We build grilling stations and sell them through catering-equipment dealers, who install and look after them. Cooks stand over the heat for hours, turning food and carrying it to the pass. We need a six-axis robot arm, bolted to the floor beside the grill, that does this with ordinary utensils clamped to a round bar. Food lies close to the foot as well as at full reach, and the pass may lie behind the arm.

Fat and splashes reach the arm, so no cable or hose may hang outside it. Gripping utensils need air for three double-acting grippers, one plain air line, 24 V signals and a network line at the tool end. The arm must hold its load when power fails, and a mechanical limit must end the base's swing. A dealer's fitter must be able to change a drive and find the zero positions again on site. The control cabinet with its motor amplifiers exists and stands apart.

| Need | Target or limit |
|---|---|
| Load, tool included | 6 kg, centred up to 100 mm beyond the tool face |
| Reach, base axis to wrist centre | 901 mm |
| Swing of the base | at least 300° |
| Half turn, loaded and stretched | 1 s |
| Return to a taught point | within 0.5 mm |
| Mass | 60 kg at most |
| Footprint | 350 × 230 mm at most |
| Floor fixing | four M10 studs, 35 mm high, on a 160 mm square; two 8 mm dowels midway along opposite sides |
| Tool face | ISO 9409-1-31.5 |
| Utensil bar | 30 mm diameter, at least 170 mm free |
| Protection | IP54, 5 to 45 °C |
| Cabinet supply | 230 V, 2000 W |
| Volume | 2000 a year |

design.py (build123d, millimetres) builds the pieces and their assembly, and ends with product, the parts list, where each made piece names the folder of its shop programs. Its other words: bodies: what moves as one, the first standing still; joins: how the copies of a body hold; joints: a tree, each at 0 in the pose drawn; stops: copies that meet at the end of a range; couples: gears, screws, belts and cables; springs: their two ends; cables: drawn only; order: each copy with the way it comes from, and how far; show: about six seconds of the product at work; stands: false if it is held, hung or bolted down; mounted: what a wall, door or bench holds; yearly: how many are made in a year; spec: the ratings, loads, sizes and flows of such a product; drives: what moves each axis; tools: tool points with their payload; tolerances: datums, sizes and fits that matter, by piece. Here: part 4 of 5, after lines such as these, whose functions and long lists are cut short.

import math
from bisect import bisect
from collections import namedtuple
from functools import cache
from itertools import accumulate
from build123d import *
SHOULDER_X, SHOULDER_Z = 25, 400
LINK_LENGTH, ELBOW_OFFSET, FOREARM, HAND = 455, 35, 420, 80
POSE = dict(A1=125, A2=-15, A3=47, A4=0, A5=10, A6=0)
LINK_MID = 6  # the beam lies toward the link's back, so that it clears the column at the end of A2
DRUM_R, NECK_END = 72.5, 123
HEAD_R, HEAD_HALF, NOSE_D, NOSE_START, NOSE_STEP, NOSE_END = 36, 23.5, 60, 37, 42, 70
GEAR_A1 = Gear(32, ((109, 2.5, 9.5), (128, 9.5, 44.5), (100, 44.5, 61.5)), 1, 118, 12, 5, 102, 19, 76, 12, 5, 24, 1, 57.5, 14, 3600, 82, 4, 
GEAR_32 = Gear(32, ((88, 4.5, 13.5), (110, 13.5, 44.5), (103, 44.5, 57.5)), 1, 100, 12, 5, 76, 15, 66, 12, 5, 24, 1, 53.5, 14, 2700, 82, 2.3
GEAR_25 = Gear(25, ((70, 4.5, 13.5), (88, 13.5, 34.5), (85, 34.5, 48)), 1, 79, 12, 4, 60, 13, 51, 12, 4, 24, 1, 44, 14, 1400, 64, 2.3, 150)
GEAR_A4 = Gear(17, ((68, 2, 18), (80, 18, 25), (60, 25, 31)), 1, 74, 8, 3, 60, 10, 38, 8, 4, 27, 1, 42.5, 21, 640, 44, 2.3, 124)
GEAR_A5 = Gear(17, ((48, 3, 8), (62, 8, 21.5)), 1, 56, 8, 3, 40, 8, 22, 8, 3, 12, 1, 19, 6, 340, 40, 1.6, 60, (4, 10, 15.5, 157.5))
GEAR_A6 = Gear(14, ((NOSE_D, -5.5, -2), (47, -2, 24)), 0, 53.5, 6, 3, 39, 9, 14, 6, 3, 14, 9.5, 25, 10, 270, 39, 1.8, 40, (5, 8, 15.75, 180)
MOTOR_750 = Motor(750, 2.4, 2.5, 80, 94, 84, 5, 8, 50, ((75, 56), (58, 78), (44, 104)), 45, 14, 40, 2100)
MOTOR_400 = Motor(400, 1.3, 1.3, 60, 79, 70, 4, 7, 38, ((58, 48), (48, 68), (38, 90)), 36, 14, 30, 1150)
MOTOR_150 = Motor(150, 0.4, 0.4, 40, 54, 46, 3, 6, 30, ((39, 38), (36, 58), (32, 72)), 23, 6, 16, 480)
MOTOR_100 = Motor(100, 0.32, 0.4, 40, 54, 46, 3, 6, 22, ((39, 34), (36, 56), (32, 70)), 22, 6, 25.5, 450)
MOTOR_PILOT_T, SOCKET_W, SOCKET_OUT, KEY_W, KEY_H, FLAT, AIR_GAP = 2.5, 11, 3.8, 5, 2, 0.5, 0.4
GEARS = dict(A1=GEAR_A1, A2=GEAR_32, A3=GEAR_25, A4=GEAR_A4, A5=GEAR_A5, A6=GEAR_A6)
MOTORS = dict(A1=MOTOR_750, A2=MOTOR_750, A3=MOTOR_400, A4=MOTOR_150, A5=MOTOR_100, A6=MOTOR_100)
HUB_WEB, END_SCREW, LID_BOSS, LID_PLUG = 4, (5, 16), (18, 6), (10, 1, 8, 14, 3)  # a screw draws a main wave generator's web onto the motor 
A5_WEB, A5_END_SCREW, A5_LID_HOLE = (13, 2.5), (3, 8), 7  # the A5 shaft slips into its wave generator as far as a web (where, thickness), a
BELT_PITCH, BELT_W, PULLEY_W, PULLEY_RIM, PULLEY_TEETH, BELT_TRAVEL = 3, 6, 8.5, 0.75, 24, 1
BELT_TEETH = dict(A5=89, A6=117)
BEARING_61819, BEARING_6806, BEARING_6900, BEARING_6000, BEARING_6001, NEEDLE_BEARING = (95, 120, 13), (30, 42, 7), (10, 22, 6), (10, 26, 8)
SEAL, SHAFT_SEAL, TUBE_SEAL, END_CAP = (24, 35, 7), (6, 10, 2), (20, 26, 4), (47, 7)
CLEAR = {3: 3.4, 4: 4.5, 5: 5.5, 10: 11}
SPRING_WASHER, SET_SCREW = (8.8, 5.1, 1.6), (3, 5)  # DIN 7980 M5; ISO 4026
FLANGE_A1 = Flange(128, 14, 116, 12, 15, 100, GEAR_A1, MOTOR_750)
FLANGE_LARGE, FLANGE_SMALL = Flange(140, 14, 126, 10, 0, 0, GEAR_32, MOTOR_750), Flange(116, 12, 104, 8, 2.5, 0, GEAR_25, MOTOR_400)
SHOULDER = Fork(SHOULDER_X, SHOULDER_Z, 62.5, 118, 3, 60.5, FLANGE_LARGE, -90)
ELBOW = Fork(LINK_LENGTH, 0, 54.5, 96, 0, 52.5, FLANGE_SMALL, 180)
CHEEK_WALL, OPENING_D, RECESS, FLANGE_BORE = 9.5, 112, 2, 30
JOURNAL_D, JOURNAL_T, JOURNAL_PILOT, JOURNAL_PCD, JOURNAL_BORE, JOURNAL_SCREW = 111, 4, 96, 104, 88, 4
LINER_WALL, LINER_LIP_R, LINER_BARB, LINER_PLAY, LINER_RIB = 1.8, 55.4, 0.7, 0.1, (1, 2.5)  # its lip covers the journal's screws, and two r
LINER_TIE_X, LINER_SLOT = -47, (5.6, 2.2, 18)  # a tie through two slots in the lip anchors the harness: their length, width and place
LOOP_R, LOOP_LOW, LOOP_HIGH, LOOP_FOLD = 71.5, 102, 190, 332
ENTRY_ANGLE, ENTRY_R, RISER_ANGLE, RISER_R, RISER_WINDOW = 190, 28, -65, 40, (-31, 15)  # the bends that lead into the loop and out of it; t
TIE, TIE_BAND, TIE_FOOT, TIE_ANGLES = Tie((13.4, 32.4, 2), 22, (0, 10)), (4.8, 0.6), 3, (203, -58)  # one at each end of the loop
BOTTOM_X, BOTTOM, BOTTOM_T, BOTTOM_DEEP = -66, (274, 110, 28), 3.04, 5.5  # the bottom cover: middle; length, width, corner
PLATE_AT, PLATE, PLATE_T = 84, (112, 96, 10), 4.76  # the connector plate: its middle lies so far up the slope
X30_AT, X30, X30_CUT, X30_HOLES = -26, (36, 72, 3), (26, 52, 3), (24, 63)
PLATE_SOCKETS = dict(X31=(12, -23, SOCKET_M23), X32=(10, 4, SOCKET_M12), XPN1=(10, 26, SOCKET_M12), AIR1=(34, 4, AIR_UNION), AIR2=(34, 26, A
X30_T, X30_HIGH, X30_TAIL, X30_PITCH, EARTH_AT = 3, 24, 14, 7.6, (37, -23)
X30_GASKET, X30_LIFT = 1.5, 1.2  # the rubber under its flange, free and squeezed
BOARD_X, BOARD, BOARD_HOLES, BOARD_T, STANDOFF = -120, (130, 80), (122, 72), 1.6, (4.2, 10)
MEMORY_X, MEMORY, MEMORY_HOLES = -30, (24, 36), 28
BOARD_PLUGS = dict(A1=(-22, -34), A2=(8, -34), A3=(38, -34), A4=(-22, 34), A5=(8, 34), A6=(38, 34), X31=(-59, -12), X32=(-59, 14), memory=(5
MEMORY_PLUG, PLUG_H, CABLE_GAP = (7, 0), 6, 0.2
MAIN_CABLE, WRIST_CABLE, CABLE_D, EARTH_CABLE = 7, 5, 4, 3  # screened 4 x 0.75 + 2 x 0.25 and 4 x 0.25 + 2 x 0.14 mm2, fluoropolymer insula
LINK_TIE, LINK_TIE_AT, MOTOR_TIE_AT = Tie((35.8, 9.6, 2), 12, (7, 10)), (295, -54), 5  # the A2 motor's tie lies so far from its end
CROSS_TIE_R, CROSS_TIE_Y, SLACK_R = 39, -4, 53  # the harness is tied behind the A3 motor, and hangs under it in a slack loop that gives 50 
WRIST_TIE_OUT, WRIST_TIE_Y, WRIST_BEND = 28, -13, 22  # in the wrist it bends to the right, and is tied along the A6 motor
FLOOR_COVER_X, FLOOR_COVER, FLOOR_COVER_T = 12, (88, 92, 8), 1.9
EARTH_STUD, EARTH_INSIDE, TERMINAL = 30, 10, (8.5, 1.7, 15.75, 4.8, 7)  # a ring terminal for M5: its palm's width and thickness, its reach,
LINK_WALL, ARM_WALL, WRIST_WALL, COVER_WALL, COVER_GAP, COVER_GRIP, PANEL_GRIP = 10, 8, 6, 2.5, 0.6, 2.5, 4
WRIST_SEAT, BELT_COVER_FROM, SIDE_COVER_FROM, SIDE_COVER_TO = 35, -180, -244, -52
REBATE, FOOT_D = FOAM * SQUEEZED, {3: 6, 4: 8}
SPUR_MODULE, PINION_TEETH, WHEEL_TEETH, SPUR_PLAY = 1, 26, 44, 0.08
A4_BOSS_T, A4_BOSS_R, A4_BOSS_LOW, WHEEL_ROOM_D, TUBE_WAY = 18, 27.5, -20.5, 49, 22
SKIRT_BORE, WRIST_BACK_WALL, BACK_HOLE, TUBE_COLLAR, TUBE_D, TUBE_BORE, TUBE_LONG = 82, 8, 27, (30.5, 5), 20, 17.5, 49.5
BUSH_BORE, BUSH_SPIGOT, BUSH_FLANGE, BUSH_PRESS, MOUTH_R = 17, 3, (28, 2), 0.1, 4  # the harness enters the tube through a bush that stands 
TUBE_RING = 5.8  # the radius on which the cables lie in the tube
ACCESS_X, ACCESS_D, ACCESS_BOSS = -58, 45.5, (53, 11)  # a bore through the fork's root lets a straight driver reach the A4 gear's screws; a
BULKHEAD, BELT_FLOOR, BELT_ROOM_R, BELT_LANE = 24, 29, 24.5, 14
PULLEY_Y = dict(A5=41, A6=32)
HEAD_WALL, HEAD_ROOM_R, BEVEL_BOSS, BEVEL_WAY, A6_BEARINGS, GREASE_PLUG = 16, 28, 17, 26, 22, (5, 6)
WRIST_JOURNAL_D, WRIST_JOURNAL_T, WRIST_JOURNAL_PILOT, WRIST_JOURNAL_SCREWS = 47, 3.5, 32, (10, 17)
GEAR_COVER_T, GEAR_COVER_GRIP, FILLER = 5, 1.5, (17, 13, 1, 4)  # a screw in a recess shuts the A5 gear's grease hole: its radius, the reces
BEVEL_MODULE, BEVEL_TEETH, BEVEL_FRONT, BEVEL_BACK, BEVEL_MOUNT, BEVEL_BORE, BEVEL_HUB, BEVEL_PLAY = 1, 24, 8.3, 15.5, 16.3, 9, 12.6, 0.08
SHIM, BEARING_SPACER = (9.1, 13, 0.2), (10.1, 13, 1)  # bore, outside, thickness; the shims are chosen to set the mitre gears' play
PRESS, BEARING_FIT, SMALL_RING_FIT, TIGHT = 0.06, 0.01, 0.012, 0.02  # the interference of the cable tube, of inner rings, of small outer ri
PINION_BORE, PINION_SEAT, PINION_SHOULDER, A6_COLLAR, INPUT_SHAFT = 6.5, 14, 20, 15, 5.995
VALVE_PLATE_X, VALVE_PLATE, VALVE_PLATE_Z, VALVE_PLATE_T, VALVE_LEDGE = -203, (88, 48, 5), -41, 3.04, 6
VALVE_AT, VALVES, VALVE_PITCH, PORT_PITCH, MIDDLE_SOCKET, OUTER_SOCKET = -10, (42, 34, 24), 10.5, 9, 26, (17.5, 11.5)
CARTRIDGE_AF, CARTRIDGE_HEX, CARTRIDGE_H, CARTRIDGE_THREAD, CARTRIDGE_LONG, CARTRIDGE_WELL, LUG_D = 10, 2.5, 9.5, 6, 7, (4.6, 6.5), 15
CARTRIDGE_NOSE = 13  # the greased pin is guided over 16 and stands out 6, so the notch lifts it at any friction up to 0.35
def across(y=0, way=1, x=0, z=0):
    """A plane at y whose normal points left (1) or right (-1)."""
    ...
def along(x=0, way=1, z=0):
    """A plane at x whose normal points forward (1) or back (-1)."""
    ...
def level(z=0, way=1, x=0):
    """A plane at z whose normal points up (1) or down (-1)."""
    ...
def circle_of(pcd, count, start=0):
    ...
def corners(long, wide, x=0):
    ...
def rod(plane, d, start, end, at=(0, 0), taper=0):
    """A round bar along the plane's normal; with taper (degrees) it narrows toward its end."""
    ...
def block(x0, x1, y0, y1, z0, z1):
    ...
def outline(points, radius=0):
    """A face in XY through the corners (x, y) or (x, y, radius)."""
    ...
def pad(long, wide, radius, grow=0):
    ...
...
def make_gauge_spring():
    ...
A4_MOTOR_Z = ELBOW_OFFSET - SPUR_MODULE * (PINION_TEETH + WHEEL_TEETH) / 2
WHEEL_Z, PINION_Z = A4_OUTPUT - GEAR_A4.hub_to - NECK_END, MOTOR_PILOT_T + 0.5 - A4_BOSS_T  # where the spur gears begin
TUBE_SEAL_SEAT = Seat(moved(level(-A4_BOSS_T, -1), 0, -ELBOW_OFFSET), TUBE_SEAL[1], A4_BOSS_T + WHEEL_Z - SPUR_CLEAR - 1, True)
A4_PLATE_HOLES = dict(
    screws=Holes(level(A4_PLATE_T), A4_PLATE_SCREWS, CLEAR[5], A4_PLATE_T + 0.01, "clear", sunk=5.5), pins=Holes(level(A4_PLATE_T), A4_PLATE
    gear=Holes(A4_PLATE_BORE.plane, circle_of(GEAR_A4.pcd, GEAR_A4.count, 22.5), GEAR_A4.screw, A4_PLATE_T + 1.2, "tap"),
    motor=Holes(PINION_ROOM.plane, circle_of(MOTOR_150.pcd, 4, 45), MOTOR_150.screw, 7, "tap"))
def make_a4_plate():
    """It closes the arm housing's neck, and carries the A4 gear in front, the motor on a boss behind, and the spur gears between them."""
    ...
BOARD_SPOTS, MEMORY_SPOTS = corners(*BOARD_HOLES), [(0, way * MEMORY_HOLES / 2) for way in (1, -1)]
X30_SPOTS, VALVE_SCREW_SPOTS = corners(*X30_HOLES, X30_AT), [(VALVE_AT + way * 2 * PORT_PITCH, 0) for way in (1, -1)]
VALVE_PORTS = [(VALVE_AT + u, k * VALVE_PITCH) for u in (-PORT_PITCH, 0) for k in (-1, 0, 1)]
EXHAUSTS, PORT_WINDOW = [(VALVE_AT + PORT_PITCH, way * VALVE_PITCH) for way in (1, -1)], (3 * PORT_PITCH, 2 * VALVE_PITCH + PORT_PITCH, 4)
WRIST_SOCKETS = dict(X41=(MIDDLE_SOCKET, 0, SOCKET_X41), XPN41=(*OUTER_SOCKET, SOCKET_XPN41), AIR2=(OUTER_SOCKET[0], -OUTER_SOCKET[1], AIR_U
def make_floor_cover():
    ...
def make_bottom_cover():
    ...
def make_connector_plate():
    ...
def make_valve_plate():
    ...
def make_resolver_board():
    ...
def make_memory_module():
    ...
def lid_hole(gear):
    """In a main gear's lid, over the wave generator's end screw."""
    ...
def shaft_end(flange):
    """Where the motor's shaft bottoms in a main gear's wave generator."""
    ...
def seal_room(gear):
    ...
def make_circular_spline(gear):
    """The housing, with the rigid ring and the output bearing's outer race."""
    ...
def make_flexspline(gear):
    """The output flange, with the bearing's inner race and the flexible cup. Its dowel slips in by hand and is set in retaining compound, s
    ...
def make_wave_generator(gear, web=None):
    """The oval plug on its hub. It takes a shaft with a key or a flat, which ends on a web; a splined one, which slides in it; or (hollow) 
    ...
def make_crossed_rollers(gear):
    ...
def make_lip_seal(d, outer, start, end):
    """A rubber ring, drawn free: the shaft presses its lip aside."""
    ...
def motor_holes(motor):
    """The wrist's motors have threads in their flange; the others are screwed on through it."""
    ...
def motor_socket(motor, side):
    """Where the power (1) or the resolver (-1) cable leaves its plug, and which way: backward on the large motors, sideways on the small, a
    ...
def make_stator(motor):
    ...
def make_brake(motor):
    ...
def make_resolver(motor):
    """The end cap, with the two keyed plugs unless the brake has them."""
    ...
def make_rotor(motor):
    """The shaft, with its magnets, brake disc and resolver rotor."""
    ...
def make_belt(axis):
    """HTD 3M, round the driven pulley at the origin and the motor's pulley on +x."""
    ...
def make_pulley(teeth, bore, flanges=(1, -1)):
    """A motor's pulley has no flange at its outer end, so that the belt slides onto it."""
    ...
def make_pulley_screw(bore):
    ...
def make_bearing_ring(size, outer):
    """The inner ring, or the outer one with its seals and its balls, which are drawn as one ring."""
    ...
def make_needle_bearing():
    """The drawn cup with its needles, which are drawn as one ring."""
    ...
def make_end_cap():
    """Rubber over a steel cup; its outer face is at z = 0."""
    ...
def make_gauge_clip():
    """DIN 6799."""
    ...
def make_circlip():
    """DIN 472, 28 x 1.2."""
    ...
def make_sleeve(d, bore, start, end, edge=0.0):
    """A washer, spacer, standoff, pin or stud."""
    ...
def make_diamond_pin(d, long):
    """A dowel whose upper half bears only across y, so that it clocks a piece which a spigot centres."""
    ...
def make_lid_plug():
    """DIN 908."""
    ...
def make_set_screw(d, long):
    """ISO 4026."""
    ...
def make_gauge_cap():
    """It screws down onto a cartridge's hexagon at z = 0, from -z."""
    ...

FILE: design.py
def make_elbow_tie():
    """A cable tie through the slots of a journal's liner, round the harness and the lip, whose underside is at z = 0.."""
    (wide, thick), (long, high, _) = TIE_BAND, LINK_TIE.opening
    middle, opening = along(z=(high + LINER_WALL + CABLE_GAP) / 2), (long, high + LINER_WALL + CABLE_GAP, 1)
    with BuildPart() as tie:
        add([prism(middle, pad(*opening, thick), -wide / 2, wide / 2), block(-wide / 2 - 1, wide / 2 + 1, long / 2, long / 2 + 4, 4, 10)])
        add(prism(middle, pad(*opening), -wide, wide), mode=Mode.SUBTRACT)
    return tie.part


@cache
def make_harness_tie(size):
    """A cable tie on its screw-on saddle, round the harness at the origin.."""
    (wide, thick), (opening, deep, (x, y)) = TIE_BAND, size
    with BuildPart() as tie:
        add(prism(Plane.XZ, pad(*opening, thick), -wide / 2, wide / 2))
        add([block(x - 5, x + 5, -wide / 2, y + 5, -deep, TIE_FOOT - deep), block(x - 5, x + 5, -wide / 2, wide / 2, -deep, 0)])
        add([prism(Plane.XZ, pad(*opening), -wide, wide), rod(Plane.XY, CLEAR[4], -deep, 0, (x, y))], mode=Mode.SUBTRACT)
    return tie.part


def make_motor_tie():
    """A cable tie round the A2 motor's end cap, its own two cables and the ribbon that passes it on +x.."""
    (wide, thick), r, (long, high) = TIE_BAND, MOTOR_750.stages[2][0] / 2, lay_size(RIBBON)
    cable = r + SOCKET_OUT + MAIN_CABLE / 2
    loop = lambda k: outline([(r + high + 2 * CABLE_GAP + k, -long / 2 - k, 2 + k), (r + high + 2 * CABLE_GAP + k, long / 2 + k, 2 + k), (0, cable + 0.9 + k, 3.5 + k), (-r - k, 0.62 * r + k, r / 2 + k),
                              (-r - k, -0.62 * r - k, r / 2 + k), (0, -cable - 0.9 - k, 3.5 + k)])
    with BuildPart() as tie:
        add([prism(Plane.XY, loop(thick), -wide / 2, wide / 2), block(-r - 4, -r, -3, 3, -wide / 2 - 1, wide / 2 + 1)])
        add(prism(Plane.XY, loop(0), -wide, wide), mode=Mode.SUBTRACT)
    return tie.part


@cache
def make_socket(socket):
    """It screws into its plate from the front."""
    with BuildPart() as part:
        add(rod(Plane.XY, socket.thread, -socket.tail, socket.face))
        add(hexagon(0.88 * socket.flange, 0, 3) & rod(Plane.XY, socket.flange, 0, 3))
        if socket.pins:
            add(ring(0.7 * socket.mate, socket.mate, socket.face - 7, socket.face), mode=Mode.SUBTRACT)
            add([rod(Plane.XY, min(1, socket.mate / socket.pins), socket.face - 5, socket.face, spot) for spot in circle_of(0.45 * socket.mate, socket.pins)], mode=Mode.SUBTRACT)
        else:
            add([rod(Plane.XY, socket.mate, 0, socket.face), rod(Plane.XY, 2.5, -socket.tail, 0)], mode=Mode.SUBTRACT)
    return part.part


def make_motor_connector():
    """X30: a rectangular bulkhead housing with six modules of six contacts."""
    long, wide, corner = X30_CUT
    with BuildPart() as housing:
        add(prism(Plane.XY, pad(*X30), 0, X30_T))
        add(prism(Plane.XY, pad(long + 2, wide + 2, corner), X30_T, X30_HIGH))
        add(prism(Plane.XY, pad(*X30_CUT, -0.5), -X30_TAIL, 0))
        add(prism(Plane.XY, pad(*X30_CUT, -1.5), X30_HIGH - 12, X30_HIGH), mode=Mode.SUBTRACT)
        with BuildSketch(level(X30_HIGH - 12)):
            with GridLocations(3.4, X30_PITCH, 6, 6):
                Circle(0.8)
        extrude(amount=8)
        add([rod(Plane.XY, CLEAR[3], 0, X30_T, spot) for spot in corners(*X30_HOLES)], mode=Mode.SUBTRACT)
    return housing.part


VALVE_HOLES = [Holes(Plane.XY, VALVE_SCREW_SPOTS, 3, 7, "tap"), Holes(Plane.XY, VALVE_PORTS + EXHAUSTS, 5, 5, "tap")]


def make_valve_block():
    """Three 5/2 valves on their manifold, whose outlets and exhausts face the plate's window at z = 0.."""
    long, wide, high = VALVES
    with BuildPart() as valves:
        add(block(VALVE_AT - long / 2, VALVE_AT + long / 2, -wide / 2, wide / 2, -10, 0))
        add([block(VALVE_AT - long / 2 + 1, VALVE_AT + long / 2 - 1, k * VALVE_PITCH - 5, k * VALVE_PITCH + 5, -high, -10) for k in (-1, 0, 1)])
        add(drilled(VALVE_HOLES), mode=Mode.SUBTRACT)
    return valves.part


# ================================================================ where everything lies
COLUMN = Rot(0, 0, 90)  # the arm points along +y
BASE = COLUMN * Rot(0, 0, POSE["A1"])
LINK = COLUMN * Pos(SHOULDER_X, 0, SHOULDER_Z) * Rot(0, POSE["A2"], 0)
ARM = LINK * Pos(LINK_LENGTH, 0, 0) * Rot(0, POSE["A3"], 0)
WRIST = ARM * Pos(FOREARM, 0, ELBOW_OFFSET) * Rot(-POSE["A4"], 0, 0)
HEAD = WRIST * Rot(0, POSE["A5"], 0)
FLANGE = HEAD * Rot(-POSE["A6"], 0, 0)


def at(frame, plane, turn=0):
    return frame * plane.location * Rot(0, 0, turn)


HOUSING_AT = dict(A1=at(COLUMN, level(A1_OUTPUT)), A2=at(COLUMN, across(SHOULDER.half - RECESS, 1, SHOULDER_X, SHOULDER_Z)), A3=at(LINK, across(ELBOW.half - RECESS, 1, LINK_LENGTH)),
                  A4=at(ARM, along(A4_OUTPUT, -1, ELBOW_OFFSET), 22.5), A5=at(WRIST, across(-A5_OUTPUT, -1), 22.5), A6=at(HEAD, along(A6_OUTPUT, -1)))
OUTPUT_AT = dict(A1=at(BASE, level(A1_OUTPUT)), A2=at(LINK, across(SHOULDER.half - RECESS)), A3=at(ARM, across(ELBOW.half - RECESS)),
                 A4=at(WRIST, along(WRIST_BACK, -1), 22.5), A5=at(HEAD, across(-A5_OUTPUT, -1), 22.5), A6=at(FLANGE, along(A6_OUTPUT, -1), 90))
FLANGES = dict(A1=FLANGE_A1, A2=FLANGE_LARGE, A3=FLANGE_SMALL)
MOTOR_AT = dict(**{axis: OUTPUT_AT[axis] * Pos(0, 0, RECESS - flange.thick) for axis, flange in FLANGES.items()}, A4=at(ARM, along(NECK_END - A4_BOSS_T, 1, A4_MOTOR_Z), -90),
                **{axis: at(WRIST, across(BULKHEAD, 1, -SPAN[axis])) for axis in ("A5", "A6")})
ROTOR_AT = {axis: place * Rot(0, 0, 180 / PINION_TEETH if axis == "A4" else 180 / PULLEY_TEETH * (BELT_TEETH.get(axis, 0) % 2)) for axis, place in MOTOR_AT.items()}  # teeth meet gaps
A5_SHAFTS = at(WRIST, across(), 180)  # the through shaft and the hollow pinion shaft
A6_SHAFT_AT = at(HEAD, along(), 180 / BEVEL_TEETH + POSE["A5"])
INPUT_AT = dict(**{axis: OUTPUT_AT[axis] for axis in FLANGES}, A4=at(ARM, along(A4_OUTPUT, -1, ELBOW_OFFSET), 90),
                A5=A5_SHAFTS * Pos(0, 0, -A5_OUTPUT) * Rot(180, 0, 0), A6=A6_SHAFT_AT * Pos(0, 0, A6_OUTPUT) * Rot(180, 0, 0))
WHEEL_AT, PINION_AT = at(ARM, along(NECK_END + WHEEL_Z, 1, ELBOW_OFFSET), -90), ROTOR_AT["A4"] * Pos(0, 0, A4_BOSS_T + PINION_Z)
SET_SCREW_AT = [at(place, along(bore / 2 - FLAT + SET_SCREW[1], 1, spur.screw.plane.origin.Z)) for place, spur, bore in ((WHEEL_AT, A4_WHEEL, GEAR_A4.hub), (PINION_AT, A4_PINION, MOTOR_150.shaft))]
BELT_AT = {axis: A5_SHAFTS * Pos(0, 0, y + PULLEY_W / 2) for axis, y in PULLEY_Y.items()}
PULLEY_AT = {axis: ROTOR_AT[axis] * Pos(0, 0, y + PULLEY_W / 2 - BULKHEAD) for axis, y in PULLEY_Y.items()}
FORKS = dict(A2=(COLUMN, SHOULDER), A3=(LINK, ELBOW))
JOURNAL_AT = [at(frame, across(-fork.inner - CHEEK_WALL, -1, fork.x, fork.z)) for frame, fork in FORKS.values()]
SUPPORT_AT, LINER_AT = ([place * Pos(0, 0, z) for place in JOURNAL_AT] for z in (JOURNAL_END, LINER_Z))
CAP_AT = [at(frame, across(way * (fork.outer - fork.sunk), way, fork.x, fork.z)) for frame, fork in FORKS.values() for way in (1, -1)]
HEAD_BEARING_AT = at(WRIST, across(HEAD_HALF - BEARING_6806[2]))
PINION_BEARING_AT = [A5_SHAFTS * Pos(0, 0, y) for y in (PINION_BEARINGS, OUTER_BEARING)]
BEVEL_BEARING_AT = [A6_SHAFT_AT * Pos(0, 0, A6_BEARINGS + k * BEARING_6001[2]) for k in (0, 1)]
OUTPUT_PIN_AT = {axis: at(OUTPUT_AT[axis], spoke(level(-gear.pin[1] / 2), *gear.pin[2:])) for axis, gear in GEARS.items() if gear.pin}
LID_PLUG_AT = [at(HOUSING_AT[axis], lid_hole(GEARS[axis]).plane) for axis in FLANGES]
MOTOR_TIE_ON = MOTOR_AT["A2"] * Pos(0, 0, MOTOR_TIE_AT - MOTOR_750.stages[2][1])
GREASE_PLUG_AT = at(HEAD, HEAD_HOLES["grease"].plane.offset(-1))
A4_PLATE_AT = at(ARM, along(NECK_END))
BUSH_AT, TUBE_SEAL_AT = at(A4_PLATE_AT, TUBE_SEAL_SEAT.plane), at(A4_PLATE_AT, level(TUBE_SEAL_SEAT.deep - A4_BOSS_T - TUBE_SEAL[2])) * Pos(0, ELBOW_OFFSET, 0)
GEAR_COVER_AT = at(WRIST, across(-A5_OUTPUT - GEAR_A5.steps[1][2], -1))
TOOL_FLANGE_AT, ADAPTER_AT = at(FLANGE, along(A6_OUTPUT), 90), at(FLANGE, along(HAND), 90)
PLATE_ON, BOTTOM_ON, VALVES_ON = at(BASE, PLATE_SEAT), at(BASE, BOTTOM_SEAT), at(WRIST, VALVE_SEAT)
BOARD_Z = BOTTOM_DEEP - BOTTOM_T + STANDOFF[1]
BOARD_AT, MEMORY_AT = at(BASE, level(BOARD_Z, 1, BOARD_X)), at(BASE, level(BOARD_Z, 1, MEMORY_X))
SOCKET_AT = {name: PLATE_ON * Pos(u, v, PLATE_T) for name, (u, v, _) in PLATE_SOCKETS.items()}
WRIST_SOCKET_ON = {name: VALVES_ON * Pos(u, v, VALVE_PLATE_T) for name, (u, v, _) in WRIST_SOCKETS.items()}
EARTH_ON = PLATE_ON * Pos(*EARTH_AT, 0)
X30_ON = PLATE_ON * Pos(X30_AT, 0, PLATE_T)
# Each casting that the power cables pass has one earth screw for the lead that comes and one for the lead that goes on: its frame, their threads, and the ways in which the terminals point.
EARTH_POINTS = {"base": (BASE, BASE_HOLES["earth"], (180, 180)), "column": (COLUMN, COLUMN_HOLES["earth"], (200, 160)), "link arm": (LINK, LINK_HOLES["earth"], (180, 180)),
                "arm": (ARM, ARM_HOLES["earth"], (200, 340)), "wrist": (WRIST, WRIST_HOLES["earth"], (190,))}
TERMINALS = [("base", EARTH_ON * Rot(0, 0, 120) * Rot(180, 0, 0)),
             *((body, at(frame, moved(holes.plane, *spot), turn)) for body, (frame, holes, turns) in EARTH_POINTS.items() for spot, turn in zip(holes.spots, turns))]
EARTH_GRIP = TERMINAL[1] + SPRING_WASHER[2]
TUBE_AT = at(WRIST, along(WRIST_BACK), 180)
BUFFER_AT, SMALL_BUFFER_AT = [at(LINK, seat) for seat in A3_STOP_SEATS], [at(WRIST, seat) for seat in A5_STOP_SEATS]
FRONT_BUFFER_AT, REAR_BUFFER_AT = at(LINK, LINK_HOLES["a2_stop"].plane), at(COLUMN, A2_REAR_SEAT)
FRAME_AT = {name: seat * Pos(0, 0, -REBATE) for name, seat in dict(connectors=PLATE_ON, bottom=BOTTOM_ON, floor=at(COLUMN, FLOOR_SEAT), valves=VALVES_ON).items()}
LUGS = [at(frame, plane) * Rot(180, 0, 0) for frame, plane in ((COLUMN, A1_GAUGE), (COLUMN, A2_GAUGE), (LINK, A3_GAUGE), (WRIST, A4_GAUGE), (WRIST, A5_GAUGE))]
FEET = [at(BASE, seat.plane.offset(-seat.deep)) for seat in FOOT_FACES]


def over(frame, holes, lift=0):
    """Where the screws of a row of holes bear: on what lies over the holes, or in their counterbores."""
    return [at(frame, moved(holes.plane.offset(lift - holes.sunk), *spot)) for spot in holes.spots]


def grip(gear):
    return gear.steps[gear.flange][2] - gear.steps[gear.flange][1]


def drive_screws(axis, inner, outer, frame, holes, lengths):
    """The four rings of a main axis: flange to its casting, flange to the gear's output, motor to flange, gear to its casting."""
    flange, (gear, motor) = FLANGES[axis], FLANGES[axis][-2:]
    rim, output, _ = flange_holes(flange).values()
    rings = dict(flange=(5, inner, over(OUTPUT_AT[axis], rim)), output=(gear.out_screw, inner, over(OUTPUT_AT[axis], output)),
                 motor=(motor.screw, inner, over(MOTOR_AT[axis], motor_holes(motor)._replace(plane=level(-motor.flange, -1)))), gear=(gear.screw, outer, over(frame, holes, grip(gear))))
    return {f"{axis} {name}": (CAP, d, long, body, places) for (name, (d, body, places)), long in zip(rings.items(), lengths)}


CAP, BUTTON = "ISO4762", "ISO7380"
MOTOR_THREADS = motor_holes(MOTOR_100)
# Cap screws are grade 12.9. They, the set screws and the buffers' studs go in with medium thread lock; button screws have a polyamide patch, which ABS bears.
SCREWS = {  # each ring of screws: standard, thread, length, body, places
    **drive_screws("A1", "base", "column", COLUMN, COLUMN_HOLES["a1"], (20, 20, 16, 45)),
    **drive_screws("A2", "link arm", "column", COLUMN, COLUMN_HOLES["gear"], (20, 16, 16, 40)),
    **drive_screws("A3", "arm", "link arm", LINK, LINK_HOLES["gear"], (16, 12, 16, 30)),
    **{f"{axis} end": (CAP, *END_SCREW, f"{axis} rotor", [INPUT_AT[axis] * Pos(0, 0, shaft_end(flange) + HUB_WEB)]) for axis, flange in FLANGES.items()},
    "A5 end": (CAP, *A5_END_SCREW, "A5 input", [INPUT_AT["A5"] * Pos(0, 0, sum(A5_WEB))]),
    "A1 stop": (CAP, 5, 25, "base", over(at(BASE, STOP_SEAT), STOP_BLOCK_HOLES)),
    "A2 journal": (CAP, JOURNAL_SCREW, 12, "column", over(COLUMN, COLUMN_HOLES["journal"], JOURNAL_T)),
    "A3 journal": (CAP, JOURNAL_SCREW, 12, "link arm", over(LINK, LINK_HOLES["journal"], JOURNAL_T)),

    "A4 plate": (CAP, 5, 16, "arm", over(A4_PLATE_AT, A4_PLATE_HOLES["screws"])),
    "A4 gear": (CAP, 3, 16, "arm", over(A4_PLATE_AT, A4_PLATE_HOLES["gear"], grip(GEAR_A4))),
    "A4 motor": (CAP, 3, 12, "arm", over(A4_PLATE_AT, A4_PLATE_HOLES["motor"], MOTOR_150.flange)),
    "A4 output": (CAP, 4, 16, "wrist", over(WRIST, WRIST_HOLES["a4"]._replace(plane=along(WRIST_BACK)), WRIST_BACK_WALL)),
    "A5 gear": (CAP, 3, 20, "wrist", over(GEAR_COVER_AT, GEAR_COVER_HOLES)),
    "A5 filler": (BUTTON, FILLER[3], 6, "wrist", over(GEAR_COVER_AT, FILLER_HOLE)),
    "A5 output": (CAP, 3, 12, "head", over(HEAD, HEAD_HOLES["a5"]._replace(plane=across(-HEAD_WALL)))),
    "A5 journal": (BUTTON, 3, 8, "wrist", over(WRIST, WRIST_HOLES["journal"], WRIST_JOURNAL_T)),
    **{f"{axis} motor": (BUTTON, 3, 10, "wrist", over(MOTOR_AT[axis], MOTOR_THREADS, BELT_FLOOR - BULKHEAD)) for axis in ("A5", "A6")},
    "A6 gear": (CAP, 3, 10, "head", over(HEAD, HEAD_HOLES["a6"], grip(GEAR_A6))),
    "A6 output": (CAP, 3, 10, "flange", over(TOOL_FLANGE_AT, TOOL_FLANGE_HOLES["gear"])),
    "tool": (CAP, 5, 12, "flange", over(ADAPTER_AT, ADAPTER_HOLES["screws"])),
    "bottom cover": (BUTTON, 4, 8, "base", over(BASE, BASE_HOLES["bottom"], BOTTOM_T)),
    "connector plate": (BUTTON, 4, 12, "base", over(BASE, BASE_HOLES["plate"], PLATE_T)),
    "base tie": (BUTTON, 4, 8, "base", over(BASE, BASE_HOLES["tie"], TIE_FOOT)), "column tie": (BUTTON, 4, 8, "column", over(COLUMN, COLUMN_HOLES["tie"], TIE_FOOT)),
    "link tie": (BUTTON, 4, 8, "link arm", over(LINK, LINK_HOLES["tie"], TIE_FOOT)),
    **{f"{body} earth": (CAP, 5, 12, body, over(frame, holes, EARTH_GRIP)) for body, (frame, holes, _) in EARTH_POINTS.items()},
    "X30": (CAP, 3, 10, "base", [PLATE_ON * Pos(*spot, PLATE_T + X30_LIFT + X30_T) for spot in X30_SPOTS]),
    "boards": (BUTTON, 3, 8, "base", [place * Pos(*spot, BOARD_T) for place, spots in ((BOARD_AT, BOARD_SPOTS), (MEMORY_AT, MEMORY_SPOTS)) for spot in spots]),
    "floor cover": (BUTTON, 4, 8, "column", over(COLUMN, COLUMN_HOLES["floor"], FLOOR_COVER_T)),
    **{f"{side} link cover": (BUTTON, 4, 10, "link arm", over(LINK, LINK_HOLES[side], PANEL_GRIP)) for side in ("left", "right")},
    "arm cover": (BUTTON, 4, 10, "arm", over(ARM, ARM_HOLES["cover"], PANEL_GRIP)),
    "belt cover": (BUTTON, 3, 8, "wrist", over(WRIST, WRIST_HOLES["left"], COVER_GRIP)),
    "side cover": (BUTTON, 3, 8, "wrist", over(WRIST, WRIST_HOLES["right"], COVER_GRIP)),
    "valve plate": (BUTTON, 3, 8, "wrist", over(WRIST, WRIST_HOLES["valves"], VALVE_PLATE_T)),
    "valve block": (BUTTON, 3, 8, "wrist", [VALVES_ON * Pos(*spot, VALVE_PLATE_T) for spot in VALVE_SCREW_SPOTS])}


def screw_name(standard, d, long):
    return f"{'Cap' if standard == CAP else 'Button'} screw M{d}x{long}"


def screw_places(*size):
    return [place for row in SCREWS.values() if row[:3] == size for place in row[4]]


def screws(ring_name):
    """The names of one ring's screws."""
    size, rings = SCREWS[ring_name][:3], list(SCREWS)
    first = sum(len(SCREWS[name][4]) for name in rings[:rings.index(ring_name)] if SCREWS[name][:3] == size)
    return [f"{screw_name(*size)}-{first + k + 1}" for k in range(len(SCREWS[ring_name][4]))]


# ================================================================ the harness
FRAMES = {"base": BASE, "column": COLUMN, "link arm": LINK, "arm": ARM, "wrist": WRIST, "head": HEAD}
FOLD_R = (LOOP_HIGH - LOOP_LOW) / 2
SIZES = {"earth": EARTH_CABLE, **{f"{axis} power": MAIN_CABLE if axis in FLANGES else WRIST_CABLE for axis in MOTORS}}
# How the cables lie, row by row: as a block in the A1 loop, with the thickest outermost at its fold; as a ribbon in the link arm; as a bundle round the A3 motor; and in a ring round the first in the cable tube.
BLOCK = [("A2 power", "A4 power"), ("A5 power", "A3 power"), ("A6 power", "AIR1", "AIR2"), ("earth", "network", "wrist"), ("A6 resolver", "A5 resolver", "A4 resolver"), ("A3 resolver", "A2 resolver")]
RIBBON = [("A3 power",), ("A4 power", "AIR1"), ("A5 power", "AIR2"), ("A6 power", "earth"), ("network", "wrist"), ("A6 resolver", "A5 resolver"), ("A3 resolver", "A4 resolver")]
BUNDLE = [("A3 power", "A3 resolver"), ("A4 power", "AIR1", "AIR2"), ("A6 power", "wrist", "network"), ("A5 power", "earth", "A6 resolver"), ("A4 resolver", "A5 resolver")]
IN_TUBE = ["earth", "network", "AIR2", "wrist", "AIR1", "A6 power", "A5 power", "A5 resolver", "A6 resolver"]


def size_of(name):
    return SIZES.get(name, CABLE_D)


def side_by_side(sizes):
    """The middles of things that lie in a row, from the row's own middle."""
    ends = list(accumulate(size + CABLE_GAP for size in sizes))
    return [end - (size + CABLE_GAP + ends[-1]) / 2 for size, end in zip(sizes, ends)]


def lay_size(rows):
    return sum(max(map(size_of, row)) + CABLE_GAP for row in rows), max(sum(size_of(name) + CABLE_GAP for name in row) for row in rows) - CABLE_GAP


def lies(name, rows):
    """A cable's place in a lay: across its width, and through its thickness."""
    if rows is IN_TUBE:
        places = dict(zip(rows[1:], side_by_side([size_of(other) for other in rows[1:]])))
        return circle_of(2 * TUBE_RING, 1, 184 + math.degrees(places[name] / TUBE_RING))[0] if name in places else (0, 0)
    return next(((u, v) for row, u in zip(rows, side_by_side([max(map(size_of, row)) for row in rows])) for other, v in zip(row, side_by_side(list(map(size_of, row)))) if other == name), None)


def round_a1(body, angle, z, onward, rise=0.0):
    """A station in the A1 channel; the block stands upright, and turns over with the fold."""
    x, y = circle_of(2, 1, angle)[0]
    return body, (LOOP_R * x, LOOP_R * y, z), (rise * y, -rise * x, onward), BLOCK, (-onward * y, onward * x, rise)


def round_a3(r, angle, y, drift=0.0, flare=0.0):
    """A station of the bundle that is wound round the A3 motor; for each millimetre round, it goes so far to the left and outward."""
    u, v = circle_of(2, 1, angle)[0]
    return "arm", (r * u, y, r * v), (0, 1, 0), BUNDLE, (v + flare * u, drift, flare * v - u)


BESIDE_MOTOR = (MOTOR_750.stages[2][0] / 2 + CABLE_GAP + lay_size(RIBBON)[1] / 2, SHOULDER.half - FLANGE_LARGE.thick - MOTOR_750.stages[2][1] + MOTOR_TIE_AT, 0)
ON_LINER = (LINK_LENGTH + LINER_TIE_X, -ELBOW.inner - CHEEK_WALL - LINER_Z - LINER_WALL - 2 * CABLE_GAP - LINK_TIE.opening[1] / 2, 0)
WRIST_TIE_X = -SPAN["A6"] - WRIST_TIE_OUT
# The trunk is tied on both sides of every joint that it crosses, with a slack loop between the ties of A3. Its cores lie loose in greased sleeves, drawn as round cables
# A station of the trunk: body, middle, the way across it, and how the cables lie; it may also give their direction.
ENTRY = circle_of(2 * (LOOP_R + ENTRY_R), 1, ENTRY_ANGLE)[0]
TRUNK = [*(("base", (ENTRY[0] + ENTRY_R * u, ENTRY[1] + ENTRY_R * v, LOOP_LOW), (0, 0, 1), BLOCK, (v, -u, 0)) for u, v in (circle_of(2, 1, angle)[0] for angle in (90, 50))),
         *(round_a1("base", angle, LOOP_LOW, 1) for angle in (ENTRY_ANGLE, TIE_ANGLES[0], 235, 267, 300, LOOP_FOLD)),
         *(round_a1("base", LOOP_FOLD + math.degrees(FOLD_R * u / LOOP_R), LOOP_LOW + FOLD_R * (1 + v), -v, u) for u, v in circle_of(2, 12, -60)[:5]),
         *(round_a1("column", angle + POSE["A1"], LOOP_HIGH, -1) for angle in range(LOOP_FOLD, 180, -26)), round_a1("column", TIE_ANGLES[1], LOOP_HIGH, -1),
         *(round_a1("column", RISER_ANGLE - math.degrees(RISER_R * u / LOOP_R), LOOP_HIGH + RISER_R * (1 + v), v, u) for u, v in circle_of(2, 12, -90)[:4]),
         ("column", (-9, -71, 245), (-1, 0.12, 0), BLOCK, (0, -0.1, 1)), ("column", (-12, -82.5, 284), (-1, 0, 0), BLOCK, (-0.1, -0.2, 1)), ("column", (-16, -87, 318), (-1, 0, 0), BLOCK),
         ("column", (-17, -88, 352), (-1, 0, 0), RIBBON, (0.08, 0, 1)), ("column", (-2, -87, 383), (-0.7, 0, 0.7), RIBBON),
         ("link arm", (14, -79, 0), (0, 0, 1), RIBBON, (0.8, 0.6, 0)), ("link arm", BESIDE_MOTOR, (0, 0, 1), RIBBON, (0, 1, 0)), ("link arm", (48, -30, 0), (0, 0, 1), RIBBON, (1, 0.1, 0.02)),
         *(("link arm", (x, y, LINK_MID), (0, 0, 1), RIBBON) for x, y in ((130, -28), (230, -37))), ("link arm", (*LINK_TIE_AT, LINK_MID), (0, 0, 1), RIBBON, tuple(LINK_SEATS[1].x_dir)),
         ("link arm", (345, -68, 1), (0, 0, 1), RIBBON, (1, -0.06, -0.03)), ("link arm", (367, -68, 2), (0, 0, 1), RIBBON, (1, 0, 0.1)), ("link arm", ON_LINER, (0, 0, 1), RIBBON, (1, 0.04, 0)),
         ("arm", (5, -80, 6), (0, 0.3, 1), RIBBON, (1, 0.6, 0.7)), round_a3(29, 15, -50, 2.35, 0.35), round_a3(46, -59, -14, 0.45, 0.35), round_a3(SLACK_R, -109, CROSS_TIE_Y + 2, 0.1, -0.1),
         round_a3(CROSS_TIE_R, 180, CROSS_TIE_Y), round_a3(CROSS_TIE_R, 135, CROSS_TIE_Y + 1, 0.07), round_a3(CROSS_TIE_R + 1, 90, -1, 0.05),
         ("arm", (50, 0, ELBOW_OFFSET + 1), (0, 0, 1), IN_TUBE, (1, 0, -0.05)), ("arm", (NECK_END - A4_BOSS_T - BUSH_FLANGE[1], 0, ELBOW_OFFSET), (0, 0, 1), IN_TUBE, (1, 0, 0)),
         ("wrist", (WRIST_BACK + TUBE_COLLAR[1], 0, 0), (0, 0, 1), IN_TUBE, (1, 0, 0)),
         *(("wrist", (WRIST_TIE_X + WRIST_BEND * (u - 1), WRIST_TIE_Y + WRIST_BEND * v, 0), (0, 0, 1), IN_TUBE, (v, -u, 0)) for u, v in circle_of(2, 8)[2::-1])]


def spot(body, point, frame=None):
    return body, ((frame or FRAMES[body]) * Pos(*point)).position


def way(frame, direction):
    return [round(v, 9) for v in (frame * Pos(*direction)).position - frame.position]


def headings(points):
    """At each inner point, the direction of the circle through it and its neighbours."""
    return [((b - a) * (c - b).length ** 2 + (c - b) * (b - a).length ** 2).normalized() if (b - a).length < 4 * (c - b).length else (b - a).normalized()
            for a, b, c in zip(points, points[1:], points[2:])]


def lane(name, since=("base", 0), until=("wrist", 4)):
    """One cable's points in the trunk; each end is a body and a count of stations in it."""
    middles = [spot(*station[:2])[1] for station in TRUNK]
    runs = [middles[1] - middles[0], *headings(middles), middles[-1] - middles[-2]]
    first, last = ([station[0] for station in TRUNK].index(body) + count for body, count in (since, until))
    points = []
    for (body, _, side, rows, *given), middle, run in list(zip(TRUNK, middles, runs))[first:last]:
        run = (Vector(way(FRAMES[body], given[0])) if given else run).normalized()
        normal, (u, v) = run.cross(Vector(way(FRAMES[body], side))).normalized(), lies(name, rows)
        points.append((body, middle + normal.cross(run) * u + normal * v, run))
    return points


def free(body, *points):
    return [spot(body, point) for point in points]


def cable(name, finish, start, between, end):
    """From one plug to another; each end is (body, frame, point, the way the cable leaves it)."""
    stops = [spot(start[0], start[2], start[1]), *between, spot(end[0], end[2], end[1])]
    runs = [way(start[1], start[3]), *headings([stop[1] for stop in stops]), [-v for v in way(end[1], end[3])]]
    return dict(d=size_of(name), finish=finish, through=[[body, list(point), list(given[0] if given else run)] for (body, point, *given), run in zip(stops, runs)])


def motor_plug(axis, side):
    return dict(A1="base", A2="link arm", A3="arm", A4="arm").get(axis, "wrist"), MOTOR_AT[axis], *motor_socket(MOTORS[axis], side)


def board_plug(name):
    return "base", BOARD_AT, (*BOARD_PLUGS[name], BOARD_T + PLUG_H), (0, 0, 1)


def plate_plug(name):
    return "base", SOCKET_AT[name], (0, 0, -PLATE_SOCKETS[name][2].tail), (0, 0, -1)


def wrist_plug(name):
    return "wrist", WRIST_SOCKET_ON[name], (0, 0, -WRIST_SOCKETS[name][2].tail), (0, 0, -1)


def valve_plug(u, rear=False):
    """On the valve block's right side, or on its rear."""
    long, wide, high = VALVES
    return ("wrist", VALVES_ON, (VALVE_AT + long / 2 - 1, u, CABLE_D / 2 - high), (1, 0, 0)) if rear else ("wrist", VALVES_ON, (VALVE_AT + u, 1.5 - wide / 2, 3 - high), (0, -1, 0))


def terminal(k):
    return *TERMINALS[k], (TERMINAL[2], 0, TERMINAL[3] / 2), (1, 0, 0)


def in_tie(side):
    """The A2 motor's own cable in its tie."""
    body, place, (x, y, _), _ = motor_plug("A2", side)
    return *spot(body, (x, y, -MOTOR_TIE_AT), MOTOR_TIE_ON), Vector(way(place, (0, 0, 1)))


# Where each motor's power and resolver cable leaves the trunk, and its way from there to the plug. A2's power cable lies in a bight, which the link arm draws out as it swings back.
BRANCHES = {
    "A2 power": (("column", 12), [*free("column", (9, -85, 282), (4, -92, 293), (-23, -99, 339), (-18, -101, 358), (5, -100, 374), (21, -91, 376)), in_tie(1)]),
    "A2 resolver": (("column", 14), [*free("column", (-35, -86, 360), (-21, -84, 400), (8, -76, 421)), in_tie(-1)]),
    "A3 power": (("arm", 5), free("arm", (-29, -14, 20))), "A3 resolver": (("arm", 5), []),
    "A4 power": (("arm", 7), []), "A4 resolver": (("arm", 7), []),
    **{f"{axis} {kind}": (("wrist", 4), free("wrist", *((x, y, side * z) for x, y, z in points))) for kind, side in (("power", 1), ("resolver", -1))
       for axis, points in (("A5", [(-162, -31, -5), (-152, -49, -13), (-138, -52, -17)]), ("A6", [(-161, -33, -13)]))}}
FEEDS = {"A1 power": [(-126, -8, 68), (-64, 18, 41), (-27, 25, 37)], "A1 resolver": [(-124, -37, 50), (-76, -42, 37), (-14, -29, 35)],
         **{f"{axis} power": [] for axis in ("A2", "A3", "A4", "A5", "A6")},
         "A2 resolver": [(-128, -28, 62), (-132, -6, 104)], "A3 resolver": [(-98, -28, 50), (-128, -14, 76), (-127, 4, 108)], "A4 resolver": [(-164, 43, 57)],
         "A5 resolver": [(-126, 30, 62), (-130, 19, 100)], "A6 resolver": [(-96, 30, 48), (-124, 24, 72), (-124, 16, 103)]}  # the ways through the base; all leads to the board have slack to be plugged with the bottom cover off


def motor_cables(k, axis):
    """Power and brake from X30, resolver and winding sensor from the board."""
    x30 = ("base", PLATE_ON, (X30_AT, (k - 2.5) * X30_PITCH, PLATE_T + X30_LIFT - X30_TAIL), (0, 0, -1))
    for side, name, start, finish in ((1, f"{axis} power", x30, "orange rubber"), (-1, f"{axis} resolver", board_plug(axis), "green rubber")):
        trunk = [*lane(name, until=BRANCHES[name][0]), *BRANCHES[name][1]] if name in BRANCHES else []
        yield cable(name, finish, start, [*free("base", *FEEDS[name]), *trunk], motor_plug(axis, -side if axis == "A4" else side))


def to_wrist(name, finish, start, drop, end, *last):
    return cable(name, finish, start, [*free("base", *drop), *lane(name), *free("wrist", *last)], end)


EARTH_WAYS = [free("base", (-122, 13, 145), (-126, 19, 103), (-122, 24, 70), (-96, 22, 62)),
              [*free("base", (-98, -16, 61), (-120, 0, 70), (-122, 14, 92)), *lane("earth", until=("column", 11)), *free("column", (-7, -64, 256), (3, -46, 252))],
              [*free("column", (-4, 32, 249), (-15, 4, 252), (-16, -36, 256), (-15, -66, 266)), *lane("earth", ("column", 12), ("link arm", 4)), *free("link arm", (205, -8, 6), (255, 28, 0))],
              [*free("link arm", (262, 32, 16), (240, 6, 18), (243, -24, 10)), *lane("earth", ("link arm", 5), ("arm", 7)), *free("arm", (36, -4, 46), (62, -26, 43), (82, -33, 46))],
              [*free("arm", (79, 33, 47), (62, 24, 48), (64, 5, 45), (84, 0, 36)), *lane("earth", ("arm", 8)), *free("wrist", (-174, -37, 9), (-204, -30, 20), (-210, 5, 16))]]
CABLES = [*(line for k, axis in enumerate(MOTORS) for line in motor_cables(k, axis)),
          to_wrist("wrist", "grey rubber", board_plug("wrist"), [(-76, 8, 42), (-114, 2, 58), (-124, 3, 92)], valve_plug(8), (-180, -32, -7), (-194, -33, -15)),
          to_wrist("network", "yellow rubber", plate_plug("XPN1"), [(-126, 20, 118)], wrist_plug("XPN41"), (-181, -41, 7), (-217, -34, 7), (-223, 0, -8)),
          to_wrist("AIR1", "blue plastic", plate_plug("AIR1"), [(-119, 3, 143), (-118, 5, 121)], valve_plug(16), (-177, -41, -8), (-201, -40, -18)),
          to_wrist("AIR2", "blue plastic", plate_plug("AIR2"), [(-120, 24, 142), (-122, 12, 114)], wrist_plug("AIR2"), (-186, -39, 5), (-217, -32, -3)),
          cable("X31", "grey rubber", plate_plug("X31"), free("base", (-122, -37, 102), (-169, -38, 91), (-185, -13, 88), (-178, 4, 56)), board_plug("X31")),
          cable("X32", "grey rubber", plate_plug("X32"), free("base", (-130, 14, 115), (-134, 36, 102), (-181, 37, 90), (-185, -1, 61)), board_plug("X32")),
          cable("memory", "grey rubber", board_plug("memory"), free("base", (-42, -9, 38)), ("base", MEMORY_AT, (*MEMORY_PLUG, BOARD_T + PLUG_H), (0, 0, 1))),
          cable("X41", "grey rubber", valve_plug(0, True), free("wrist", (-224, -3, -22)), wrist_plug("X41")),
          *(cable("earth", "#a8c020 rubber", terminal(2 * k), between, terminal(2 * k + 1)) for k, between in enumerate(EARTH_WAYS))]


if __name__ == "__main__":
    assembly = Compound(children=[
        BASE * make_base(),  # Base-1
        COLUMN * make_column(),  # Rotating column-1
        LINK * make_link_arm(),  # Link arm-1
        ARM * make_arm_housing(),  # Arm housing-1
        WRIST * make_wrist_body(),  # Wrist body-1
        HEAD * make_swing_head(),  # Swing head-1
        OUTPUT_AT["A1"] * make_drive_flange(FLANGE_A1),  # A1 drive flange-1
        OUTPUT_AT["A2"] * make_drive_flange(FLANGE_LARGE),  # Large drive flange-1
        OUTPUT_AT["A3"] * make_drive_flange(FLANGE_SMALL),  # Small drive flange-1
        *[place * make_support_journal() for place in JOURNAL_AT],  # Support journal
        *[place * make_journal_liner() for place in LINER_AT],  # Journal liner
        A4_PLATE_AT * make_a4_plate(),  # A4 plate-1
        WHEEL_AT * make_spur_gear(A4_WHEEL),  # A4 wheel-1
        PINION_AT * make_spur_gear(A4_PINION),  # A4 pinion-1
        BUSH_AT * make_cable_bush(),  # Cable bush-1
        TUBE_AT * make_cable_tube(),  # Cable tube-1
        at(WRIST, across(BELT_FLOOR)) * make_wrist_journal(),  # Wrist journal-1
        A5_SHAFTS * make_a5_shaft(),  # A5 shaft-1
        A5_SHAFTS * make_pinion_shaft(),  # Pinion shaft-1
        A6_SHAFT_AT * make_a6_shaft(),  # A6 shaft-1
        *[place * make_mitre_gear() for place in (A5_SHAFTS, A6_SHAFT_AT)],  # Mitre gear
        TOOL_FLANGE_AT * make_tool_flange(),  # Tool flange-1
        ADAPTER_AT * make_tool_adapter(),  # Tool adapter-1
        ADAPTER_AT * Pos(0, 0, ROD_START) * make_rod(),  # Grilling rod-1
        *[place * make_zeroing_cartridge() for place in LUGS],  # Zeroing cartridge
        *[place * make_gauge_pin() for place in LUGS],  # Gauge pin
        *[place * Pos(0, 0, GAUGE_UNDER_HEAD) * make_gauge_spring() for place in LUGS],  # Gauge spring
        *[place * Pos(0, 0, CARTRIDGE_NOSE) * make_gauge_clip() for place in LUGS],  # Gauge clip
        *[place * Pos(0, 0, -CARTRIDGE_HEX) * make_gauge_cap() for place in LUGS],  # Gauge cap
        *[place * make_joint_cap() for place in CAP_AT],  # Joint cap
        *[at(LINK, seat.offset(PANEL_LIFT)) * make_link_cover() for seat in LINK_SEATS],  # Link cover
        at(ARM, ARM_SEAT.offset(PANEL_LIFT)) * make_arm_cover(),  # Arm cover-1
        at(WRIST, across(WRIST_SEAT + WRIST_LIFT)) * make_belt_cover(),  # Belt cover-1
        at(WRIST, across(-WRIST_SEAT - WRIST_LIFT, -1)) * make_side_cover(),  # Side cover-1
        GEAR_COVER_AT * make_gear_cover(),  # Gear cover-1
        at(COLUMN, FLOOR_SEAT) * make_floor_cover(),  # Column cover-1
        BOTTOM_ON * make_bottom_cover(),  # Bottom cover-1

        PLATE_ON * make_connector_plate(),  # Connector plate-1
        VALVES_ON * make_valve_plate(),  # Valve plate-1
        *[at(LINK, seat) * make_gasket("link") for seat in LINK_SEATS],  # Link gasket
        at(ARM, ARM_SEAT) * make_gasket("arm"),  # Arm gasket-1
        at(WRIST, across(WRIST_SEAT)) * make_gasket("belt"),  # Belt cover gasket-1
        at(WRIST, across(-WRIST_SEAT, -1)) * make_gasket("side"),  # Side gasket-1
        FRAME_AT["connectors"] * make_gasket("connectors"),  # Connector gasket-1
        FRAME_AT["bottom"] * make_gasket("bottom"),  # Bottom gasket-1
        FRAME_AT["floor"] * make_gasket("floor"),  # Column gasket-1
        FRAME_AT["valves"] * make_gasket("valves"),  # Valve gasket-1
        X30_ON * make_gasket("x30"),  # X30 gasket-1
        BOARD_AT * make_resolver_board(),  # Resolver board-1
        MEMORY_AT * make_memory_module(),  # Memory module-1
        HOUSING_AT["A1"] * make_circular_spline(GEAR_A1),  # A1 circular spline-1
        HOUSING_AT["A1"] * make_crossed_rollers(GEAR_A1),  # A1 crossed rollers-1
        HOUSING_AT["A1"] * make_lip_seal(GEAR_A1.out_d, *seal_room(GEAR_A1)),  # A1 output seal-1
        OUTPUT_AT["A1"] * make_flexspline(GEAR_A1),  # A1 flexspline-1
        OUTPUT_AT["A1"] * make_lip_seal(*SEAL[:2], 1, 1 + SEAL[2]),  # A1 input seal-1
        INPUT_AT["A1"] * make_wave_generator(GEAR_A1, shaft_end(FLANGE_A1)),  # A1 wave generator-1
        MOTOR_AT["A1"] * make_stator(MOTOR_750),  # A1 stator-1
        MOTOR_AT["A1"] * make_brake(MOTOR_750),  # A1 brake-1
        MOTOR_AT["A1"] * make_resolver(MOTOR_750),  # A1 resolver-1
        ROTOR_AT["A1"] * make_rotor(MOTOR_750),  # A1 rotor-1
        HOUSING_AT["A2"] * make_circular_spline(GEAR_32),  # A2 circular spline-1
        HOUSING_AT["A2"] * make_crossed_rollers(GEAR_32),  # A2 crossed rollers-1
        HOUSING_AT["A2"] * make_lip_seal(GEAR_32.out_d, *seal_room(GEAR_32)),  # A2 output seal-1
        OUTPUT_AT["A2"] * make_flexspline(GEAR_32),  # A2 flexspline-1
        OUTPUT_AT["A2"] * make_lip_seal(*SEAL[:2], 1, 1 + SEAL[2]),  # A2 input seal-1
        INPUT_AT["A2"] * make_wave_generator(GEAR_32, shaft_end(FLANGE_LARGE)),  # A2 wave generator-1
        MOTOR_AT["A2"] * make_stator(MOTOR_750),  # A2 stator-1
        MOTOR_AT["A2"] * make_brake(MOTOR_750),  # A2 brake-1
        MOTOR_AT["A2"] * make_resolver(MOTOR_750),  # A2 resolver-1
        ROTOR_AT["A2"] * make_rotor(MOTOR_750),  # A2 rotor-1
        HOUSING_AT["A3"] * make_circular_spline(GEAR_25),  # A3 circular spline-1
        HOUSING_AT["A3"] * make_crossed_rollers(GEAR_25),  # A3 crossed rollers-1
        HOUSING_AT["A3"] * make_lip_seal(GEAR_25.out_d, *seal_room(GEAR_25)),  # A3 output seal-1
        OUTPUT_AT["A3"] * make_flexspline(GEAR_25),  # A3 flexspline-1
        OUTPUT_AT["A3"] * make_lip_seal(*SEAL[:2], 1, 1 + SEAL[2]),  # A3 input seal-1
        INPUT_AT["A3"] * make_wave_generator(GEAR_25, shaft_end(FLANGE_SMALL)),  # A3 wave generator-1
        MOTOR_AT["A3"] * make_stator(MOTOR_400),  # A3 stator-1
        MOTOR_AT["A3"] * make_brake(MOTOR_400),  # A3 brake-1
        MOTOR_AT["A3"] * make_resolver(MOTOR_400),  # A3 resolver-1
        ROTOR_AT["A3"] * make_rotor(MOTOR_400),  # A3 rotor-1
        HOUSING_AT["A4"] * make_circular_spline(GEAR_A4),  # A4 circular spline-1
        HOUSING_AT["A4"] * make_crossed_rollers(GEAR_A4),  # A4 crossed rollers-1
        HOUSING_AT["A4"] * make_lip_seal(GEAR_A4.out_d, *seal_room(GEAR_A4)),  # A4 output seal-1
        OUTPUT_AT["A4"] * make_flexspline(GEAR_A4),  # A4 flexspline-1
        INPUT_AT["A4"] * make_wave_generator(GEAR_A4),  # A4 wave generator-1
        MOTOR_AT["A4"] * make_stator(MOTOR_150),  # A4 stator-1
        MOTOR_AT["A4"] * make_brake(MOTOR_150),  # A4 brake-1
        MOTOR_AT["A4"] * make_resolver(MOTOR_150),  # A4 resolver-1
        ROTOR_AT["A4"] * make_rotor(MOTOR_150),  # A4 rotor-1
        HOUSING_AT["A5"] * make_circular_spline(GEAR_A5),  # A5 circular spline-1
        HOUSING_AT["A5"] * make_crossed_rollers(GEAR_A5),  # A5 crossed rollers-1
        HOUSING_AT["A5"] * make_lip_seal(GEAR_A5.out_d, *seal_room(GEAR_A5)),  # A5 output seal-1
        OUTPUT_AT["A5"] * make_flexspline(GEAR_A5),  # A5 flexspline-1
        INPUT_AT["A5"] * make_wave_generator(GEAR_A5),  # A5 wave generator-1
        MOTOR_AT["A5"] * make_stator(MOTOR_100),  # A5 stator-1
        MOTOR_AT["A5"] * make_brake(MOTOR_100),  # A5 brake-1
        MOTOR_AT["A5"] * make_resolver(MOTOR_100),  # A5 resolver-1
        ROTOR_AT["A5"] * make_rotor(MOTOR_100),  # A5 rotor-1
        HOUSING_AT["A6"] * make_circular_spline(GEAR_A6),  # A6 circular spline-1
        HOUSING_AT["A6"] * make_crossed_rollers(GEAR_A6),  # A6 crossed rollers-1
        HOUSING_AT["A6"] * make_lip_seal(GEAR_A6.out_d, *seal_room(GEAR_A6)),  # A6 output seal-1
        OUTPUT_AT["A6"] * make_flexspline(GEAR_A6),  # A6 flexspline-1
        INPUT_AT["A6"] * make_wave_generator(GEAR_A6),  # A6 wave generator-1
        MOTOR_AT["A6"] * make_stator(MOTOR_100),  # A6 stator-1
        MOTOR_AT["A6"] * make_brake(MOTOR_100),  # A6 brake-1
        MOTOR_AT["A6"] * make_resolver(MOTOR_100),  # A6 resolver-1
        ROTOR_AT["A6"] * make_rotor(MOTOR_100),  # A6 rotor-1
        *[place * make_lid_plug() for place in LID_PLUG_AT],  # Lid plug
        OUTPUT_PIN_AT["A5"] * make_sleeve(GEAR_A5.pin[0], 0, 0, GEAR_A5.pin[1], 0.4),  # A5 output pin-1
        OUTPUT_PIN_AT["A6"] * make_diamond_pin(*GEAR_A6.pin[:2]),  # A6 output pin-1
        *[place * make_set_screw(*SET_SCREW) for place in SET_SCREW_AT],  # Set screw
        TUBE_SEAL_AT * make_lip_seal(TUBE_SEAL[0], TUBE_SEAL[1] + PRESS, 0, TUBE_SEAL[2]),  # Tube seal-1
        BELT_AT["A5"] * make_belt("A5"),  # A5 belt-1
        BELT_AT["A5"] * make_pulley(PULLEY_TEETH, GEAR_A5.bore),  # A5 pulley-1
        BELT_AT["A5"] * make_pulley_screw(GEAR_A5.bore),  # A5 pulley screw-1
        BELT_AT["A6"] * make_belt("A6"),  # A6 belt-1
        BELT_AT["A6"] * make_pulley(PULLEY_TEETH, PINION_SEAT),  # A6 pulley-1
        BELT_AT["A6"] * make_pulley_screw(PINION_SEAT),  # A6 pulley screw-1
        *[place * make_pulley(PULLEY_TEETH, MOTOR_100.shaft, (-1,)) for place in PULLEY_AT.values()],  # Motor pulley
        *[place * make_pulley_screw(MOTOR_100.shaft) for place in PULLEY_AT.values()],  # Motor pulley screw
        *[place * make_bearing_ring(BEARING_61819, False) for place in SUPPORT_AT],  # Support bearing inner ring
        *[place * make_bearing_ring(BEARING_61819, True) for place in SUPPORT_AT],  # Support bearing outer ring
        HEAD_BEARING_AT * make_bearing_ring(BEARING_6806, False),  # Head bearing inner ring-1
        HEAD_BEARING_AT * make_bearing_ring(BEARING_6806, True),  # Head bearing outer ring-1
        PINION_BEARING_AT[0] * make_bearing_ring(BEARING_6900, False),  # Pinion bearing inner ring-1
        PINION_BEARING_AT[0] * make_bearing_ring(BEARING_6900, True),  # Pinion bearing outer ring-1
        PINION_BEARING_AT[1] * make_bearing_ring(BEARING_6000, False),  # Pulley bearing inner ring-1
        PINION_BEARING_AT[1] * make_bearing_ring(BEARING_6000, True),  # Pulley bearing outer ring-1
        *[place * make_bearing_ring(BEARING_6001, False) for place in BEVEL_BEARING_AT],  # Bevel bearing inner ring
        *[place * make_bearing_ring(BEARING_6001, True) for place in BEVEL_BEARING_AT],  # Bevel bearing outer ring
        A5_SHAFTS * Pos(0, 0, NEEDLES_AT) * make_needle_bearing(),  # Pilot bearing-1
        at(A5_SHAFTS, level(PINION_END, -1)) * make_lip_seal(SHAFT_SEAL[0], SHAFT_SEAL[1] + PRESS, 0, SHAFT_SEAL[2]),  # A5 shaft seal-1
        A5_SHAFTS * Pos(0, 0, SPACER_AT) * make_sleeve(*BEARING_SPACER[1::-1], 0, BEARING_SPACER[2]),  # Bearing spacer-1
        *[place * Pos(0, 0, BEVEL_MOUNT) * make_sleeve(*SHIM[1::-1], 0, SHIM[2]) for place in (A5_SHAFTS, A6_SHAFT_AT)],  # Shim
        at(HEAD, along(A6_BEARINGS_END)) * make_circlip(),  # Circlip-1
        GREASE_PLUG_AT * make_set_screw(*GREASE_PLUG),  # Grease plug-1
        at(WRIST, along(ACCESS_X)) * make_end_cap(),  # End cap-1
